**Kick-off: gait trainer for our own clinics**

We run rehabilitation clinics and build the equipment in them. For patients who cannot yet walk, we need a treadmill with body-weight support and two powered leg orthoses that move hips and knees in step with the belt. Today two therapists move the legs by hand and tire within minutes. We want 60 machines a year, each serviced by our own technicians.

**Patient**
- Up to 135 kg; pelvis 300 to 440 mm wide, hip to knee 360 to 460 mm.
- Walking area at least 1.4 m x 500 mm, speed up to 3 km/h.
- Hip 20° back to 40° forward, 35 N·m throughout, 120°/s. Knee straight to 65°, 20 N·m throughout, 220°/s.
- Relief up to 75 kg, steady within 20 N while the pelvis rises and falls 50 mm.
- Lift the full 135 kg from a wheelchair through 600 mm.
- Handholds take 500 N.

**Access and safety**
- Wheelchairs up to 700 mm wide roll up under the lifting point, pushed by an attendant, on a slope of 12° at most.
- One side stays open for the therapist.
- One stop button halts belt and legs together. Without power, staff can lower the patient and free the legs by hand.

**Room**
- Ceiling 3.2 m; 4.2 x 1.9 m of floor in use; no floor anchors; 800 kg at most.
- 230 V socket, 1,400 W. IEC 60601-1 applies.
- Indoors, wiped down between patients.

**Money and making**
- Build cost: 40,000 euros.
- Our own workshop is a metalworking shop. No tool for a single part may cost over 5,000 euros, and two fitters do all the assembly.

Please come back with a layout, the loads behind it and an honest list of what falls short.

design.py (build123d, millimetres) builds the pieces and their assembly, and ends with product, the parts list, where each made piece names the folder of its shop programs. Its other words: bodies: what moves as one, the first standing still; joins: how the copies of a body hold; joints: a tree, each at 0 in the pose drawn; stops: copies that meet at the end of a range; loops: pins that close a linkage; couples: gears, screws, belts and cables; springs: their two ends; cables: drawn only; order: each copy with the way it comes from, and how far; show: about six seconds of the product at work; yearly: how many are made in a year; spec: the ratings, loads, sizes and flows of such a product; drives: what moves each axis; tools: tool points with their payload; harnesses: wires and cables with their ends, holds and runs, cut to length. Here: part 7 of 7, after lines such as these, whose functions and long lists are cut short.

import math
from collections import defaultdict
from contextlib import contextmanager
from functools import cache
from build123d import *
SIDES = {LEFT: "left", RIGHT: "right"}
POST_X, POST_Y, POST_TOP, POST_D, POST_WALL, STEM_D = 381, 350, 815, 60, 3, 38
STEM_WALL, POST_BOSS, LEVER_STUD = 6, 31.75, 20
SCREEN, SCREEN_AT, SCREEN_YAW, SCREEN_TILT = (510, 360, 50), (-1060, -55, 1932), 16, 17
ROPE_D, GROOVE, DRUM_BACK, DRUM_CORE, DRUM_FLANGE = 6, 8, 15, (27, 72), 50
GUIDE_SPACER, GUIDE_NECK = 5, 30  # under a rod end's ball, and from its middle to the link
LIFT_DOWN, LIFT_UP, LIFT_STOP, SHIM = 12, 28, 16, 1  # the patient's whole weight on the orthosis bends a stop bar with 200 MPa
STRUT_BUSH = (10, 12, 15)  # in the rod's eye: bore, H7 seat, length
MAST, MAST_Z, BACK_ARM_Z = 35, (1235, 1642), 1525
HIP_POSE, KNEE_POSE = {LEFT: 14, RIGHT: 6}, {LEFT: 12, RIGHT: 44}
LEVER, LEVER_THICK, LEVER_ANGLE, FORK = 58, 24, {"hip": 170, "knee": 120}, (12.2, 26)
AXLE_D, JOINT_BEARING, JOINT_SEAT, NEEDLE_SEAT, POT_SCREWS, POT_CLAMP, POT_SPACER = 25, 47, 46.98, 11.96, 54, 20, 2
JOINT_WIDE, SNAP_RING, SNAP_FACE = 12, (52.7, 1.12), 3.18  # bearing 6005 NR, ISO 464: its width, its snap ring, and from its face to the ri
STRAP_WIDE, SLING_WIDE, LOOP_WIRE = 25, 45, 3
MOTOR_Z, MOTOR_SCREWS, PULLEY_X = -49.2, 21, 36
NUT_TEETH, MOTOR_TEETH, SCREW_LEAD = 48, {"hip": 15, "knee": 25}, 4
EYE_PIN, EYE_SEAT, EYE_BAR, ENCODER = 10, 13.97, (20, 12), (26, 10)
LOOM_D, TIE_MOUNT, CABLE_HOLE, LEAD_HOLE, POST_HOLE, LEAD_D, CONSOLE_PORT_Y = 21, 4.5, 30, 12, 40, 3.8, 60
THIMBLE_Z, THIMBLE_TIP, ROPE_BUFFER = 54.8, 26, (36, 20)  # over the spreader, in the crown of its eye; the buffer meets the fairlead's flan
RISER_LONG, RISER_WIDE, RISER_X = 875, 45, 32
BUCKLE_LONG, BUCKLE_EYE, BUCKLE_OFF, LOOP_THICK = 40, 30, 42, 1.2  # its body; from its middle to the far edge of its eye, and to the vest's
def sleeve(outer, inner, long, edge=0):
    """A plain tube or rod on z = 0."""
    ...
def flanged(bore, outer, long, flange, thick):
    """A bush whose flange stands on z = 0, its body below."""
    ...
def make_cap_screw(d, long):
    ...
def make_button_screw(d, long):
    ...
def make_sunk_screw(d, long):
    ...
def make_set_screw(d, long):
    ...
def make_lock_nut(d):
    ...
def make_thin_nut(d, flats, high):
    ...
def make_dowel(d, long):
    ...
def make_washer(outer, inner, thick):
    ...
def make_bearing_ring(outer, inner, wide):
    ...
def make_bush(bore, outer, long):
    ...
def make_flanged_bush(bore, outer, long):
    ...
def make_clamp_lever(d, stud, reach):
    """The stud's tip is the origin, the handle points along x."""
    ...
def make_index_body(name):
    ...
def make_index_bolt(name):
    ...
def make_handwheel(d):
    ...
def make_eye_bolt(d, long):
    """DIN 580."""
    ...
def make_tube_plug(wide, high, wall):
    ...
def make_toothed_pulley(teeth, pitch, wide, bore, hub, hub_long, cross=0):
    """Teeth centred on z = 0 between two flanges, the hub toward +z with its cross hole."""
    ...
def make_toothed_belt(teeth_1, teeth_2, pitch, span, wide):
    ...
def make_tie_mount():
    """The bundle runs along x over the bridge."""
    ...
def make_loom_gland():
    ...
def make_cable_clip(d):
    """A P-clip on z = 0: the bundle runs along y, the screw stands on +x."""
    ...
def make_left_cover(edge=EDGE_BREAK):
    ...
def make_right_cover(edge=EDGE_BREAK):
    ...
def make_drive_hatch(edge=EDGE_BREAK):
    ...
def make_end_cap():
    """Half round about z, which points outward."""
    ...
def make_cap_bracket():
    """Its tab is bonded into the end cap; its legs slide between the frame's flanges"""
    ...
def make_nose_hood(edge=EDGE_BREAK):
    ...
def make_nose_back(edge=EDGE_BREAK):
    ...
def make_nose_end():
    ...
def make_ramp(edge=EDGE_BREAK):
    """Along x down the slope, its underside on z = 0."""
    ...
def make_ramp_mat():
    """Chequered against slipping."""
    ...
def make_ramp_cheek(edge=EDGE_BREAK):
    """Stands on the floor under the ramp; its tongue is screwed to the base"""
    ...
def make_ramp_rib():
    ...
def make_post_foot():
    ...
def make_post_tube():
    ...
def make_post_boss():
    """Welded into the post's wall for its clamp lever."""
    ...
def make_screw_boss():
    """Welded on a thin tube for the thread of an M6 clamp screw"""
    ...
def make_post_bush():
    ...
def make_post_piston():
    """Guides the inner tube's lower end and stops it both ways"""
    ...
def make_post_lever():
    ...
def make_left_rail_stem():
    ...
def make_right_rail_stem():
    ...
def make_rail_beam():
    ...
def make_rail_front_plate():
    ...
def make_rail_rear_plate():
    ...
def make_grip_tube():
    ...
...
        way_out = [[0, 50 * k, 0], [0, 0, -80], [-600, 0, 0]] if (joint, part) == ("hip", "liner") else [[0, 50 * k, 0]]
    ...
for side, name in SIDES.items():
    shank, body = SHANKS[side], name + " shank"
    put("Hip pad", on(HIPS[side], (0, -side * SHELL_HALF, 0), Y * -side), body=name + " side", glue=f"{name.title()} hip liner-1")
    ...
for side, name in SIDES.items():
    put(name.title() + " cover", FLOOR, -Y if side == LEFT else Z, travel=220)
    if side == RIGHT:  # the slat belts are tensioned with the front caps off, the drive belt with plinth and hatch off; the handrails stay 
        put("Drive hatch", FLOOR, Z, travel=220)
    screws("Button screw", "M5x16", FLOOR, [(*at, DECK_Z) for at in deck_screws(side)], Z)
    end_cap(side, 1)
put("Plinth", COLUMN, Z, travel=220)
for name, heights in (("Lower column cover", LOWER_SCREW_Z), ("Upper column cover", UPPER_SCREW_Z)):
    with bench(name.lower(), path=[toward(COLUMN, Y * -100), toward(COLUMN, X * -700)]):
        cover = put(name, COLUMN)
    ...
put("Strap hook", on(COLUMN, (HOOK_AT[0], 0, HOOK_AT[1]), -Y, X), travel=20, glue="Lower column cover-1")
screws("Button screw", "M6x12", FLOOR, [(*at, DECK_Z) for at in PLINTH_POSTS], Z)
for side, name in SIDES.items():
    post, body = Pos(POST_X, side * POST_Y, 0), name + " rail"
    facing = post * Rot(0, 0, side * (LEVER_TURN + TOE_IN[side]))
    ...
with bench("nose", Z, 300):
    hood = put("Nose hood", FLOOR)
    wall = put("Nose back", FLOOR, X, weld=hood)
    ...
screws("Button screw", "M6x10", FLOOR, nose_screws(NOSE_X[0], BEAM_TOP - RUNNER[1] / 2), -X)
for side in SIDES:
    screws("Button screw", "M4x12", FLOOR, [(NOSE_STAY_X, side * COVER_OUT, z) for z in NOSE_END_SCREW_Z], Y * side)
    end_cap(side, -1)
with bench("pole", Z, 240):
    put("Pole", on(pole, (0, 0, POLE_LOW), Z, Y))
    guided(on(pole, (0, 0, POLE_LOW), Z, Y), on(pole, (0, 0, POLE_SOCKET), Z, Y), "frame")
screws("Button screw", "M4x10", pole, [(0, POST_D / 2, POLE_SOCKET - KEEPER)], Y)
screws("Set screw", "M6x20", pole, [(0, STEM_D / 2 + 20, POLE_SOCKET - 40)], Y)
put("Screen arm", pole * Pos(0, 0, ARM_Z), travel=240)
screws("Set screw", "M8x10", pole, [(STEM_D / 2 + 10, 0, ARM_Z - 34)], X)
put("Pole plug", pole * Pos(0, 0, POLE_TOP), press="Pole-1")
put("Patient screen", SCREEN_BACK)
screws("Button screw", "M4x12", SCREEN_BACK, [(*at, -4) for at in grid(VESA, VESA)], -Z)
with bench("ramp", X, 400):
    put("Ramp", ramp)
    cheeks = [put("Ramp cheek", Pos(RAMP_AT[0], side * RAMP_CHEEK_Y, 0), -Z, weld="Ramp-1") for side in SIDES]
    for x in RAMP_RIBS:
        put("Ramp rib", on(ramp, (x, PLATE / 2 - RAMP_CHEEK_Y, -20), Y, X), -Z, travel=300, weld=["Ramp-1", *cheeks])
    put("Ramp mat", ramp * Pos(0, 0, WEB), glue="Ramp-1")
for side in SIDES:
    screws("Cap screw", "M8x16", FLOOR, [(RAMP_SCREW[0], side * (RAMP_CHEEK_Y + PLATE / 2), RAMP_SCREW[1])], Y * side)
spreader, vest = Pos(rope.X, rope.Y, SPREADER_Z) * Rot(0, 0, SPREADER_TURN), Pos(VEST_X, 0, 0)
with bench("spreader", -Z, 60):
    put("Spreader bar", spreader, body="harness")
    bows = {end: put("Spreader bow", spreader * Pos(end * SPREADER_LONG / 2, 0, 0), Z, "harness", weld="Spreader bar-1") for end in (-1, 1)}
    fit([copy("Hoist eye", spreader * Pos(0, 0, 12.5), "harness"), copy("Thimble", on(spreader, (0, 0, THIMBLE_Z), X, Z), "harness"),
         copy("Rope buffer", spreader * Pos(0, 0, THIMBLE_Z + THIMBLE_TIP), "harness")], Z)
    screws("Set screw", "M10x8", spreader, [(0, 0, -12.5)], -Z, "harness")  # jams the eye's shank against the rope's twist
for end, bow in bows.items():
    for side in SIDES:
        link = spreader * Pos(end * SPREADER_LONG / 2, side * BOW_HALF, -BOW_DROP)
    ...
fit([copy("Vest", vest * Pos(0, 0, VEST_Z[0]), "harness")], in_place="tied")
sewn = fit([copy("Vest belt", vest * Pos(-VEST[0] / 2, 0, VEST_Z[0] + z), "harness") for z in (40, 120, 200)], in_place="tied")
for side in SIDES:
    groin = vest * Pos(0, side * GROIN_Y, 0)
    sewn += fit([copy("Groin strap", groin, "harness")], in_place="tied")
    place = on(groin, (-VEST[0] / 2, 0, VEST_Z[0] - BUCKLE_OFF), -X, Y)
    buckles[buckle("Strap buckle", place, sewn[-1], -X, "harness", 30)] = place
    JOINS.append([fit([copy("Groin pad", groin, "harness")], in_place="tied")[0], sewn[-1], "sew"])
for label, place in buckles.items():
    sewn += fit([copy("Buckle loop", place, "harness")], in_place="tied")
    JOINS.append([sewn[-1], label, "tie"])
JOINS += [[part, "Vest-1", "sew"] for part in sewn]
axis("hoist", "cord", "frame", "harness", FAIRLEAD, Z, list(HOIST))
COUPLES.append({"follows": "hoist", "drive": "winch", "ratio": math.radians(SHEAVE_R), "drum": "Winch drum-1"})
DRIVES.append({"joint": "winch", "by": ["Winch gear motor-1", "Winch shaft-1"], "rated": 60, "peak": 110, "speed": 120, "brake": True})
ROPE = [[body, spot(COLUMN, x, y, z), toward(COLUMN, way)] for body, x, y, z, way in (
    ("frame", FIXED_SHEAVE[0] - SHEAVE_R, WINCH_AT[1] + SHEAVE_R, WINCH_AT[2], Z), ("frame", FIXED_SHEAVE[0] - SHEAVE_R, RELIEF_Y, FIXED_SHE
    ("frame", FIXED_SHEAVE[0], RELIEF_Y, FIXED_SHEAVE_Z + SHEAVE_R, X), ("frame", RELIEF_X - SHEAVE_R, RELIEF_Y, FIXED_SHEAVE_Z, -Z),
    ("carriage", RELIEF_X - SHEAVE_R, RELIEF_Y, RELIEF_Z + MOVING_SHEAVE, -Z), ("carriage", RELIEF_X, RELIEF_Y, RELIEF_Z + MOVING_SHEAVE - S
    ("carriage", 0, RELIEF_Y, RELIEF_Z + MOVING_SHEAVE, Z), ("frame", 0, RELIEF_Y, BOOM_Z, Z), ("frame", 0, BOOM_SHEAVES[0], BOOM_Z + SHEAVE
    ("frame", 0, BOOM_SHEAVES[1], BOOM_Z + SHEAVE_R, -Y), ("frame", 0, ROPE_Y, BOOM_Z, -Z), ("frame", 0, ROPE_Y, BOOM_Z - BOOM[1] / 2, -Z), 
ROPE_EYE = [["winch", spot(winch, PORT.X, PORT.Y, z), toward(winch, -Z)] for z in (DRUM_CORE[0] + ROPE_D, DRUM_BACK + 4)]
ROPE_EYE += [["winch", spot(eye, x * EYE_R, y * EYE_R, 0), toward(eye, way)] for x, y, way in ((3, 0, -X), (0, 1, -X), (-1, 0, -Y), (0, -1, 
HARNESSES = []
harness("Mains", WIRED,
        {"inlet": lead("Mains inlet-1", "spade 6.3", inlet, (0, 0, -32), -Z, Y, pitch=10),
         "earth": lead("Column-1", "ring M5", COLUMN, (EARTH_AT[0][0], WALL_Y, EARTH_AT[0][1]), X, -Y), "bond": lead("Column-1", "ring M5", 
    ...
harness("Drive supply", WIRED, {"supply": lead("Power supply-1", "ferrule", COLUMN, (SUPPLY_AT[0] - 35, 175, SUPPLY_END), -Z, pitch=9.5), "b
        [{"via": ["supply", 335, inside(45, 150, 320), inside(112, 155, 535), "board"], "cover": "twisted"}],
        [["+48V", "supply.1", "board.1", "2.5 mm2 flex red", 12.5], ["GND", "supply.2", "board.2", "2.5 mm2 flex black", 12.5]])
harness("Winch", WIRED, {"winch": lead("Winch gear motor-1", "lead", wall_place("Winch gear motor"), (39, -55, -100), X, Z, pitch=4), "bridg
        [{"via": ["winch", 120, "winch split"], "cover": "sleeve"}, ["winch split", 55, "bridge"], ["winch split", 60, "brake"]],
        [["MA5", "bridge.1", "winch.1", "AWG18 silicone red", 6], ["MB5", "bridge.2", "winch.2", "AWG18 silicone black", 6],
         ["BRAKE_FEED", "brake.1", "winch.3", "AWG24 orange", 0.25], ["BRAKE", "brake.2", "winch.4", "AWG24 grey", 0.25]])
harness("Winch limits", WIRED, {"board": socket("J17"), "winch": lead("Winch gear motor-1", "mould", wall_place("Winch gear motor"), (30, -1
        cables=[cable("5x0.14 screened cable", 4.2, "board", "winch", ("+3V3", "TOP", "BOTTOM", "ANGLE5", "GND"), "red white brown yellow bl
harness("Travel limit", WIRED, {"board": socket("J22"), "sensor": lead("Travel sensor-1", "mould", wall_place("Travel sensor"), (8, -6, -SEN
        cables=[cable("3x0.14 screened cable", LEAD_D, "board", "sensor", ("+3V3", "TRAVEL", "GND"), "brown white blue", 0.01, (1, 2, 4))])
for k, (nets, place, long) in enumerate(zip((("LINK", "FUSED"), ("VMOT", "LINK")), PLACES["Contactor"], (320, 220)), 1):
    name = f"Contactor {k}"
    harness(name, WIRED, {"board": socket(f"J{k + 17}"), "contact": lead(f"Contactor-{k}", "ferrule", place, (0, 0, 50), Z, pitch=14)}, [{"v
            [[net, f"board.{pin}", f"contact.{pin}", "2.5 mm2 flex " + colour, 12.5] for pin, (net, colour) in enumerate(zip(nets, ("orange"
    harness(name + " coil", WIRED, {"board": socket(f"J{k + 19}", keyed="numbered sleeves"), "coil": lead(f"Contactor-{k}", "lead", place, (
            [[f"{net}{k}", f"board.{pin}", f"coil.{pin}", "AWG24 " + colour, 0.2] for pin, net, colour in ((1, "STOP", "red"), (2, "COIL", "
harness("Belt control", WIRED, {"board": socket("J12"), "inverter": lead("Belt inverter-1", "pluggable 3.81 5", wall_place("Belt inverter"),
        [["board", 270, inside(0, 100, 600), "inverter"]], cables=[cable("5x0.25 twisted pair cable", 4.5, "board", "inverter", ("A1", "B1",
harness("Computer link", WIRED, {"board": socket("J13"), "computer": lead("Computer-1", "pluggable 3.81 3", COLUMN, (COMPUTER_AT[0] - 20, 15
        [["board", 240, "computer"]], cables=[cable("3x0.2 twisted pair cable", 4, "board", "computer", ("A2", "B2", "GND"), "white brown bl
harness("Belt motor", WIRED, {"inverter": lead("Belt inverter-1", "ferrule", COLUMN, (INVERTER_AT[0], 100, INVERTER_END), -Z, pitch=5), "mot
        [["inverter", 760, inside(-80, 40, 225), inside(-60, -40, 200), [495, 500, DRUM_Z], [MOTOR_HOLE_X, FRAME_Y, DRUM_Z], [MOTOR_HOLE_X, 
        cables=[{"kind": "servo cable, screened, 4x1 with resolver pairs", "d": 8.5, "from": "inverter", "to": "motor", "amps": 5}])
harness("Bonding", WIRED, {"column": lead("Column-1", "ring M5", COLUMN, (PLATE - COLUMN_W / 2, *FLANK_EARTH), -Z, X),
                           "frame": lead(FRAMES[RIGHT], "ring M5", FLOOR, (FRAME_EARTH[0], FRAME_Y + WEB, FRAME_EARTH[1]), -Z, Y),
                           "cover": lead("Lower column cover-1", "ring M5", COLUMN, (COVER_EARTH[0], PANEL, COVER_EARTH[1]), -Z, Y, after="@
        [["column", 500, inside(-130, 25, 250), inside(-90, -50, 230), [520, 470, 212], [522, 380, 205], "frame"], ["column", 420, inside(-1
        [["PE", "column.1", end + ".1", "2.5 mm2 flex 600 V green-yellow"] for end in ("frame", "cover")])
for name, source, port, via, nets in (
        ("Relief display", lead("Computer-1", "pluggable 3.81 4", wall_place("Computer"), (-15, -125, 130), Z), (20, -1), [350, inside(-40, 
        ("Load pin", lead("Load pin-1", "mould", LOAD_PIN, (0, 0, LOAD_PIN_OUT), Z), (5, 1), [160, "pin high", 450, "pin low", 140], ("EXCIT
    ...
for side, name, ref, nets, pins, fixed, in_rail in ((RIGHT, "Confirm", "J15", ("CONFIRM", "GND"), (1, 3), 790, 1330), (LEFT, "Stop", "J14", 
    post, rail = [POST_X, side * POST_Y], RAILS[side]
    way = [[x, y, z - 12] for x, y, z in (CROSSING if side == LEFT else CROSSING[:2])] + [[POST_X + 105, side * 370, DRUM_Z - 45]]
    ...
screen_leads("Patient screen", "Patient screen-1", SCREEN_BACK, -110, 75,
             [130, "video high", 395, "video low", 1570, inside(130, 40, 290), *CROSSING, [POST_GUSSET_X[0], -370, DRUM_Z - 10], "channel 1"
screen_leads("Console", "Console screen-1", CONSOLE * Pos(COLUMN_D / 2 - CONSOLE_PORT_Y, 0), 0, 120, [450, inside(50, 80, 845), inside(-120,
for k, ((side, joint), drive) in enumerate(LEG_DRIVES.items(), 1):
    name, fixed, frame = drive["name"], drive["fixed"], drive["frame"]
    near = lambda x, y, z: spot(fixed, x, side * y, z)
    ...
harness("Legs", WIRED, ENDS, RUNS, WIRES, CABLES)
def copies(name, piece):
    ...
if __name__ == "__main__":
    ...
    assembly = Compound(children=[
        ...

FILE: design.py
        *copies("Console screen", make_screen(350, 280, 50)),  # Console screen
        *copies("Button screw M4x12", make_button_screw(4, 12)),  # Button screw M4x12
        *copies("Relief display", make_relief_display()),  # Relief display
        *copies("Winch switch", make_winch_switch()),  # Winch switch
        *copies("Switch nut", make_thin_nut(22, 26, 4)),  # Switch nut
        *copies("Blanking plug", make_blanking_plug()),  # Blanking plug
        *copies("Keyboard", make_keyboard()),  # Keyboard
        *copies("Lower hinge block", make_lower_hinge_block()),  # Lower hinge block
        *copies("Hinge bush", make_flanged_bush(20, 25, 25)),  # Hinge bush
        *copies("Cap screw M10x25", make_cap_screw(10, 25)),  # Cap screw M10x25
        *copies("Hinge post", make_hinge_post()),  # Hinge post
        *copies("Hinge plate", make_hinge_plate()),  # Hinge plate
        *copies("Latch arm", make_latch_arm()),  # Latch arm
        *copies("Door beam", make_door_beam()),  # Door beam
        *copies("Gate upright", make_gate_upright()),  # Gate upright
        *copies("Gate head", make_gate_head()),  # Gate head
        *copies("Gate sill", make_gate_sill()),  # Gate sill
        *copies("Door panel", make_door_panel()),  # Door panel
        *copies("Upper gusset", make_upper_gusset()),  # Upper gusset
        *copies("Lower gusset", make_lower_gusset()),  # Lower gusset
        *copies("Seat gusset", make_seat_gusset()),  # Seat gusset
        *copies("Hinge pin", make_hinge_pin()),  # Hinge pin
        *copies("End washer", make_washer(28, 9, 3)),  # End washer
        *copies("Button screw M6x30", make_button_screw(6, 30)),  # Button screw M6x30
        *copies("Gate panel", make_gate_panel()),  # Gate panel
        *copies("Elbow lug", make_elbow_lug()),  # Elbow lug
        *copies("Guide arm", make_guide_arm()),  # Guide arm
        *copies("Elbow bush", make_flanged_bush(20, 25, 15)),  # Elbow bush
        *copies("Elbow pin", make_elbow_pin()),  # Elbow pin
        *copies("Guide spacer", sleeve(20, 12.2, GUIDE_SPACER)),  # Guide spacer
        *copies("Guide link", make_guide_link()),  # Guide link
        *copies("Guide eye", make_link_end_body()),  # Guide eye
        *copies("Guide ball", make_link_end_ball()),  # Guide ball
        *copies("Thin nut M12", make_thin_nut(12, 18, 6)),  # Thin nut M12
        *copies("Cap screw M12x45", make_cap_screw(12, 45)),  # Cap screw M12x45
        *copies("Cap screw M12x35", make_cap_screw(12, 35)),  # Cap screw M12x35
        *copies("Set screw M6x12", make_set_screw(6, 12)),  # Set screw M6x12
        *copies("Upper hinge block", make_upper_hinge_block()),  # Upper hinge block
        *copies("Latch bush", sleeve(18.03, 12.02, 12, 0.4)),  # Latch bush
        *copies("Gate stop pin", make_dowel(12, 40)),  # Gate stop pin
        *copies("Latch body", make_index_body("Latch")),  # Latch body
        *copies("Latch bolt", make_index_bolt("Latch")),  # Latch bolt
        *copies("Carrier tube", make_carrier_tube()),  # Carrier tube
        *copies("Carrier eye", make_carrier_eye()),  # Carrier eye
        *copies("Carrier rung", make_carrier_rung()),  # Carrier rung
        *copies("Lock lug", make_lock_lug()),  # Lock lug
        *copies("Pivot bush", make_flanged_bush(12, 18, 20)),  # Pivot bush
        *copies("Rear axle", make_rear_axle()),  # Rear axle
        *copies("Large washer", make_washer(18, 6.4, 1.6)),  # Large washer
        *copies("Button screw M6x12", make_button_screw(6, 12)),  # Button screw M6x12
        *copies("Strut rod", make_strut_rod()),  # Strut rod
        *copies("Spring cap", make_spring_cap()),  # Spring cap
        *copies("Strut bush", make_bush(*STRUT_BUSH)),  # Strut bush
        *copies("Pivot sleeve", sleeve(STRUT_BUSH[0], 6.2, 20.6)),  # Pivot sleeve
        *copies("Spring guide", make_spring_guide()),  # Spring guide
        *copies("Balance spring", make_balance_spring()),  # Balance spring
        *copies("Spring seat", make_spring_seat()),  # Spring seat
        *copies("Strut washer", make_strut_washer()),  # Strut washer
        *copies("Dowel 12x20", make_dowel(12, 20)),  # Dowel 12x20
        *copies("Handle tube", make_handle_tube()),  # Handle tube
        *copies("Strut lug", make_strut_lug()),  # Strut lug
        *copies("Bridge handle", make_bridge_handle()),  # Bridge handle
        *copies("Button screw M6x40", make_button_screw(6, 40)),  # Button screw M6x40
        *copies("Holder", make_holder()),  # Holder
        *copies("Front axle", make_front_axle()),  # Front axle
        *copies("Pivot shim", make_washer(18, 12.1, SHIM)),  # Pivot shim
        *copies("Stop collar", make_set_collar(LIFT_STOP, 28, 12, 6)),  # Stop collar
        *copies("Lift stop", make_lift_stop()),  # Lift stop
        *copies("Set screw M6x8", make_set_screw(6, 8)),  # Set screw M6x8
        *copies("Cap screw M6x40", make_cap_screw(6, 40)),  # Cap screw M6x40
        *copies("Lock nut M8", make_lock_nut(8)),  # Lock nut M8
        *copies("Lift lock body", make_index_body("Lift lock")),  # Lift lock body
        *copies("Lift lock bolt", make_lift_lock_bolt()),  # Lift lock bolt
        *copies("Back plate", make_back_plate()),  # Back plate
        *copies("Middle plate", make_middle_plate()),  # Middle plate
        *copies("Sunk screw M5x20", make_sunk_screw(5, 20)),  # Sunk screw M5x20
        *copies("Width rod", make_width_rod()),  # Width rod
        *copies("Width nut", make_width_nut()),  # Width nut
        *copies("Width screw", make_width_screw()),  # Width screw
        *copies("Hip carriage", make_hip_carriage()),  # Hip carriage
        *copies("Slide bush", make_bush(20, 25, 40)),  # Slide bush
        *copies("Hip plate right", make_hip_plate_right()),  # Hip plate right
        *copies("Tie mount", make_tie_mount()),  # Tie mount
        *copies("Sunk screw M6x20", make_sunk_screw(6, 20)),  # Sunk screw M6x20
        *copies("Needle bearing", make_bearing_ring(12, 8.04, 8)),  # Needle bearing
        *copies("Stop pin", make_stop_pin()),  # Stop pin
        *copies("Stop sleeve", make_stop_sleeve()),  # Stop sleeve
        *copies("Sunk screw M5x16", make_sunk_screw(5, 16)),  # Sunk screw M5x16
        *copies("Joint board", make_joint_board()),  # Joint board
        *copies("Hip lever", make_hip_lever()),  # Hip lever
        *copies("Thigh tube", make_thigh_tube()),  # Thigh tube
        *copies("Joint axle", make_joint_axle()),  # Joint axle
        *copies("Joint spacer", make_joint_spacer()),  # Joint spacer
        *copies("Joint bearing", make_joint_bearing()),  # Joint bearing
        *copies("Joint bearing ring", make_bearing_ring(36, AXLE_D, JOINT_WIDE)),  # Joint bearing ring
        *copies("Nut housing", make_nut_housing()),  # Nut housing
        *copies("Trunnion pin", make_dowel(8, 16)),  # Trunnion pin
        *copies("Nut bearing", make_bearing_ring(42, 33.1, 9)),  # Nut bearing
        *copies("Nut bearing ring", make_bearing_ring(33, 25, 9)),  # Nut bearing ring
        *copies("Ball nut", make_ball_nut()),  # Ball nut
        *copies("Ball screw", make_ball_screw()),  # Ball screw
        *copies("Guide cylinder", make_guide_cylinder()),  # Guide cylinder
        *copies("Motor plate", make_motor_plate()),  # Motor plate
        *copies("Leg motor", make_leg_motor()),  # Leg motor
        *copies("Leg motor shaft", make_leg_motor_shaft()),  # Leg motor shaft
        *copies("Washer M3", make_washer(7, 3.2, 0.5)),  # Washer M3
        *copies("Button screw M3x10", make_button_screw(3, 10)),  # Button screw M3x10
        *copies("Nut pulley", make_nut_pulley()),  # Nut pulley
        *copies("Slotted nut", make_slotted_nut()),  # Slotted nut
        *copies("Hip pulley", make_toothed_pulley(MOTOR_TEETH["hip"], 3, 10, 6.02, 14, 6, 3)),  # Hip pulley
        *copies("Set screw M3x4", make_set_screw(3, 4)),  # Set screw M3x4
        *copies("Hip belt", make_toothed_belt(NUT_TEETH, MOTOR_TEETH["hip"], 3, -MOTOR_Z, 9)),  # Hip belt
        *copies("Load cell", make_load_cell()),  # Load cell
        *copies("Thin nut M8", make_thin_nut(8, 13, 4)),  # Thin nut M8
        *copies("Screw eye", make_screw_eye()),  # Screw eye
        *copies("Eye bearing", make_bearing_ring(14, EYE_PIN + 0.04, EYE_BAR[1])),  # Eye bearing
        *copies("Rod end pin", make_dowel(EYE_PIN, LEVER_THICK)),  # Rod end pin
        *copies("Hip plate left", make_hip_plate_left()),  # Hip plate left
        *copies("Sensor spacer", sleeve(6, 3.2, POT_SPACER)),  # Sensor spacer
        *copies("Potentiometer", make_potentiometer()),  # Potentiometer
        *copies("Potentiometer shaft", make_potentiometer_shaft()),  # Potentiometer shaft
        *copies("Set screw M3x5", make_set_screw(3, 5)),  # Set screw M3x5
        *copies("Thigh slider", make_thigh_slider()),  # Thigh slider
        *copies("Knee plate right", make_knee_plate_right()),  # Knee plate right
        *copies("Knee lever", make_knee_lever()),  # Knee lever
        *copies("Shank tube", make_shank_tube()),  # Shank tube
        *copies("Knee pulley", make_toothed_pulley(MOTOR_TEETH["knee"], 3, 10, 6.02, 14, 6, 3)),  # Knee pulley
        *copies("Knee belt", make_toothed_belt(NUT_TEETH, MOTOR_TEETH["knee"], 3, -MOTOR_Z, 9)),  # Knee belt
        *copies("Knee plate left", make_knee_plate_left()),  # Knee plate left
        *copies("Dowel 5x32", make_dowel(5, 32)),  # Dowel 5x32
        *copies("Washer M5", make_washer(10, 5.3, 1)),  # Washer M5
        *copies("Button screw M5x6", make_button_screw(5, 6)),  # Button screw M5x6
        *copies("Index body", make_index_body("Index")),  # Index body
        *copies("Index bolt", make_index_bolt("Index")),  # Index bolt
        *copies("Shank slider", make_shank_slider()),  # Shank slider
        *copies("End plate", make_end_plate()),  # End plate
        *copies("Screw bush", make_flanged_bush(12, 18, 12)),  # Screw bush
        *copies("Button screw M5x20", make_button_screw(5, 20)),  # Button screw M5x20
        *copies("Handwheel", make_handwheel(100)),  # Handwheel
        *copies("Pad guide", make_pad_guide()),  # Pad guide
        *copies("Pad rod", make_pad_rod()),  # Pad rod
        *copies("Sunk screw M6x16", make_sunk_screw(6, 16)),  # Sunk screw M6x16
        *copies("Pelvis plate", make_pelvis_plate()),  # Pelvis plate
        *copies("Pelvic strap", make_pelvic_strap()),  # Pelvic strap
        *copies("Button screw M6x8", make_button_screw(6, 8)),  # Button screw M6x8
        *copies("Strap buckle", make_buckle(RISER_WIDE, 3, BUCKLE_LONG)),  # Strap buckle
        *copies("Pelvis pad", make_pelvis_pad()),  # Pelvis pad
        *copies("Mast", make_mast()),  # Mast
        *copies("Mast slider", make_mast_slider()),  # Mast slider
        *copies("Back arm", make_back_arm()),  # Back arm
        *copies("Screw boss", make_screw_boss()),  # Screw boss
        *copies("Clamp lever", make_clamp_lever(6, 16, 45)),  # Clamp lever
        *copies("Mast plug", make_tube_plug(MAST, MAST, 3)),  # Mast plug
        *copies("Back pad plate", make_back_pad_plate()),  # Back pad plate
        *copies("Back stem", make_back_stem()),  # Back stem
        *copies("Back pad", make_back_pad()),  # Back pad
        *copies("Lock nut M5", make_lock_nut(5)),  # Lock nut M5
        *copies("Loom gland", make_loom_gland()),  # Loom gland
        *copies("Cable clip", make_cable_clip(LOOM_D)),  # Cable clip
        *copies("Button screw M4x8", make_button_screw(4, 8)),  # Button screw M4x8
        *copies("Left hip liner", make_left_hip_liner()),  # Left hip liner
        *copies("Left hip cover", make_left_hip_cover()),  # Left hip cover
        *copies("Left knee liner", make_left_knee_liner()),  # Left knee liner
        *copies("Left knee cover", make_left_knee_cover()),  # Left knee cover
        *copies("Seam screw", make_button_screw(3, 10)),  # Seam screw
        *copies("Right hip liner", make_right_hip_liner()),  # Right hip liner
        *copies("Right hip cover", make_right_hip_cover()),  # Right hip cover
        *copies("Right knee liner", make_right_knee_liner()),  # Right knee liner
        *copies("Right knee cover", make_right_knee_cover()),  # Right knee cover
        *copies("Hip pad", make_hip_pad()),  # Hip pad
        *copies("Thigh cuff", make_thigh_cuff()),  # Thigh cuff
        *copies("Cuff nut", make_cuff_nut()),  # Cuff nut
        *copies("Thigh pad", make_thigh_pad()),  # Thigh pad
        *copies("Thigh rod", make_thigh_rod()),  # Thigh rod
        *copies("Thigh strap", make_thigh_strap()),  # Thigh strap
        *copies("Rod lever", make_clamp_lever(8, 25, 63)),  # Rod lever
        *copies("Lifter bracket", make_lifter_bracket()),  # Lifter bracket
        *copies("Cuff clamp", make_cuff_clamp()),  # Cuff clamp
        *copies("Cap screw M5x50", make_cap_screw(5, 50)),  # Cap screw M5x50
        *copies("Calf cuff", make_calf_cuff()),  # Calf cuff
        *copies("Calf pad", make_calf_pad()),  # Calf pad
        *copies("Shank rod", make_shank_rod()),  # Shank rod
        *copies("Calf strap", make_calf_strap()),  # Calf strap
        *copies("Crush sleeve", sleeve(8, 5.3, SLIDE_VOID[1])),  # Crush sleeve
        *copies("Ankle cuff", make_ankle_cuff()),  # Ankle cuff
        *copies("Ankle pad", make_ankle_pad()),  # Ankle pad
        *copies("Ankle strap", make_ankle_strap()),  # Ankle strap
        *copies("Lifter spring", make_lifter_spring()),  # Lifter spring
        *copies("Lifter strap", make_lifter_strap()),  # Lifter strap
        *copies("Lifter buckle", make_buckle(STRAP_WIDE, 8, 24, eye=False)),  # Lifter buckle
        *copies("Foot strap", make_foot_strap()),  # Foot strap
        *copies("Foot sling", make_foot_sling()),  # Foot sling
        *copies("Heel strap", make_heel_strap()),  # Heel strap
        *copies("End cap", make_end_cap()),  # End cap
        *copies("Cap bracket", make_cap_bracket()),  # Cap bracket
        *copies("Left cover", make_left_cover()),  # Left cover
        *copies("Right cover", make_right_cover()),  # Right cover
        *copies("Drive hatch", make_drive_hatch()),  # Drive hatch
        *copies("Plinth", make_plinth()),  # Plinth
        *copies("Lower column cover", make_lower_column_cover()),  # Lower column cover
        *copies("Clinch stud M5x12", make_clinch_stud(5, 12)),  # Clinch stud M5x12
        *copies("Upper column cover", make_upper_column_cover()),  # Upper column cover
        *copies("Strap hook", make_strap_hook()),  # Strap hook
        *copies("Post foot", make_post_foot()),  # Post foot
        *copies("Post tube", make_post_tube()),  # Post tube
        *copies("Post boss", make_post_boss()),  # Post boss
        *copies("Cap screw M8x35", make_cap_screw(8, 35)),  # Cap screw M8x35

        *copies("Left rail stem", make_left_rail_stem()),  # Left rail stem
        *copies("Rail beam", make_rail_beam()),  # Rail beam
        *copies("Rail front plate", make_rail_front_plate()),  # Rail front plate
        *copies("Rail rear plate", make_rail_rear_plate()),  # Rail rear plate
        *copies("Grip tube", make_grip_tube()),  # Grip tube
        *copies("Switch saddle", make_switch_saddle()),  # Switch saddle
        *copies("Grip sleeve", make_grip_sleeve()),  # Grip sleeve
        *copies("Rail strap", make_rail_strap()),  # Rail strap
        *copies("Lead bush", flanged(10, LEAD_HOLE, 4.5, 16, 1.2)),  # Lead bush
        *copies("Stop box", make_switch_box()),  # Stop box
        *copies("Stop button", make_switch_button(92, 46)),  # Stop button
        *copies("Cap screw M4x60", make_cap_screw(4, 60)),  # Cap screw M4x60
        *copies("Post bush", make_post_bush()),  # Post bush
        *copies("Post piston", make_post_piston()),  # Post piston
        *copies("Set screw M5x10", make_set_screw(5, 10)),  # Set screw M5x10
        *copies("Stem grommet", sleeve(STEM_D - 2 * STEM_WALL, LEAD_D, 12, 1)),  # Stem grommet
        *copies("Post lever", make_post_lever()),  # Post lever
        *copies("Right rail stem", make_right_rail_stem()),  # Right rail stem
        *copies("Confirm box", make_switch_box()),  # Confirm box
        *copies("Confirm button", make_switch_button(40, 8)),  # Confirm button
        *copies("Nose hood", make_nose_hood()),  # Nose hood
        *copies("Nose back", make_nose_back()),  # Nose back
        *copies("Nose end", make_nose_end()),  # Nose end
        *copies("Pole foot", make_pole_foot()),  # Pole foot
        *copies("Pole socket", make_pole_socket()),  # Pole socket
        *copies("Button screw M6x10", make_button_screw(6, 10)),  # Button screw M6x10
        *copies("Pole", make_pole()),  # Pole
        *copies("Set screw M6x20", make_set_screw(6, 20)),  # Set screw M6x20
        *copies("Screen arm", make_screen_arm()),  # Screen arm
        *copies("Set screw M8x10", make_set_screw(8, 10)),  # Set screw M8x10
        *copies("Pole plug", make_pole_plug()),  # Pole plug
        *copies("Patient screen", make_screen(*SCREEN)),  # Patient screen
        *copies("Ramp", make_ramp()),  # Ramp
        *copies("Ramp cheek", make_ramp_cheek()),  # Ramp cheek
        *copies("Ramp rib", make_ramp_rib()),  # Ramp rib
        *copies("Ramp mat", make_ramp_mat()),  # Ramp mat
        *copies("Spreader bar", make_spreader_bar()),  # Spreader bar
        *copies("Spreader bow", make_spreader_bow()),  # Spreader bow
        *copies("Hoist eye", make_eye_bolt(10, 17)),  # Hoist eye
        *copies("Thimble", make_thimble()),  # Thimble
        *copies("Rope buffer", sleeve(ROPE_BUFFER[0], ROPE_D, ROPE_BUFFER[1], 3)),  # Rope buffer
        *copies("Set screw M10x8", make_set_screw(10, 8)),  # Set screw M10x8
        *copies("Shackle", make_shackle()),  # Shackle
        *copies("Button screw M8x30", make_button_screw(8, 30)),  # Button screw M8x30
        *copies("Riser strap", make_riser_strap()),  # Riser strap
        *copies("Riser adjuster", make_buckle(RISER_WIDE, 2, BUCKLE_LONG)),  # Riser adjuster
        *copies("Vest", make_vest()),  # Vest
        *copies("Vest belt", make_vest_belt()),  # Vest belt
        *copies("Groin strap", make_groin_strap()),  # Groin strap
        *copies("Groin pad", make_groin_pad()),  # Groin pad
        *copies("Buckle loop", make_buckle_loop()),  # Buckle loop
    ])

# one stride: hip and knee angles at heel strike, mid stance, toe off and mid swing
STRIDE = [(26, 4), (6, 10), (-14, 14), (14, 60)]


def step(k):
    move = {f"{name} {joint}": angle - pose[side] for side, name in SIDES.items()
            for joint, angle, pose in zip(("hip", "knee"), STRIDE[(k + side + 1) % 4], (HIP_POSE, KNEE_POSE))}
    return {"move": {**move, "belt": 200 * k, "lift": 1 + 2 * (k % 2), "winch": -14 - 27 * (k % 2), "relief": -4 - 8 * (k % 2)}, "seconds": 0.6}


product = {
    "name": "Gait rehabilitation treadmill exoskeleton",
    "yearly": 60,
    "pieces": PIECES, "bodies": BODIES, "joins": JOINS, "joints": JOINTS, "stops": STOPS, "loops": LOOPS, "couples": COUPLES, "drives": DRIVES, "springs": SPRINGS,
    "tools": [{"on": "Spreader bar-1", "at": spot(spreader, 0, 0, 0), "payload_kg": 135}],
    "cables": [{"d": ROPE_D, "finish": "white rope", "through": way} for way in (ROPE, ROPE_EYE)],
    "harnesses": HARNESSES,
    "order": ORDER,
    "show": [step(k) for k in range(1, len(STRIDE) + 2)],
    "spec": {"grams": 560000, "volts": 230, "watts": 1400,
             "loads": [{"on": "Tread-13", "newtons": 1350}, {"on": "Spreader bar-1", "newtons": 1350}, {"on": "Grip tube-1", "newtons": 500}]},
}
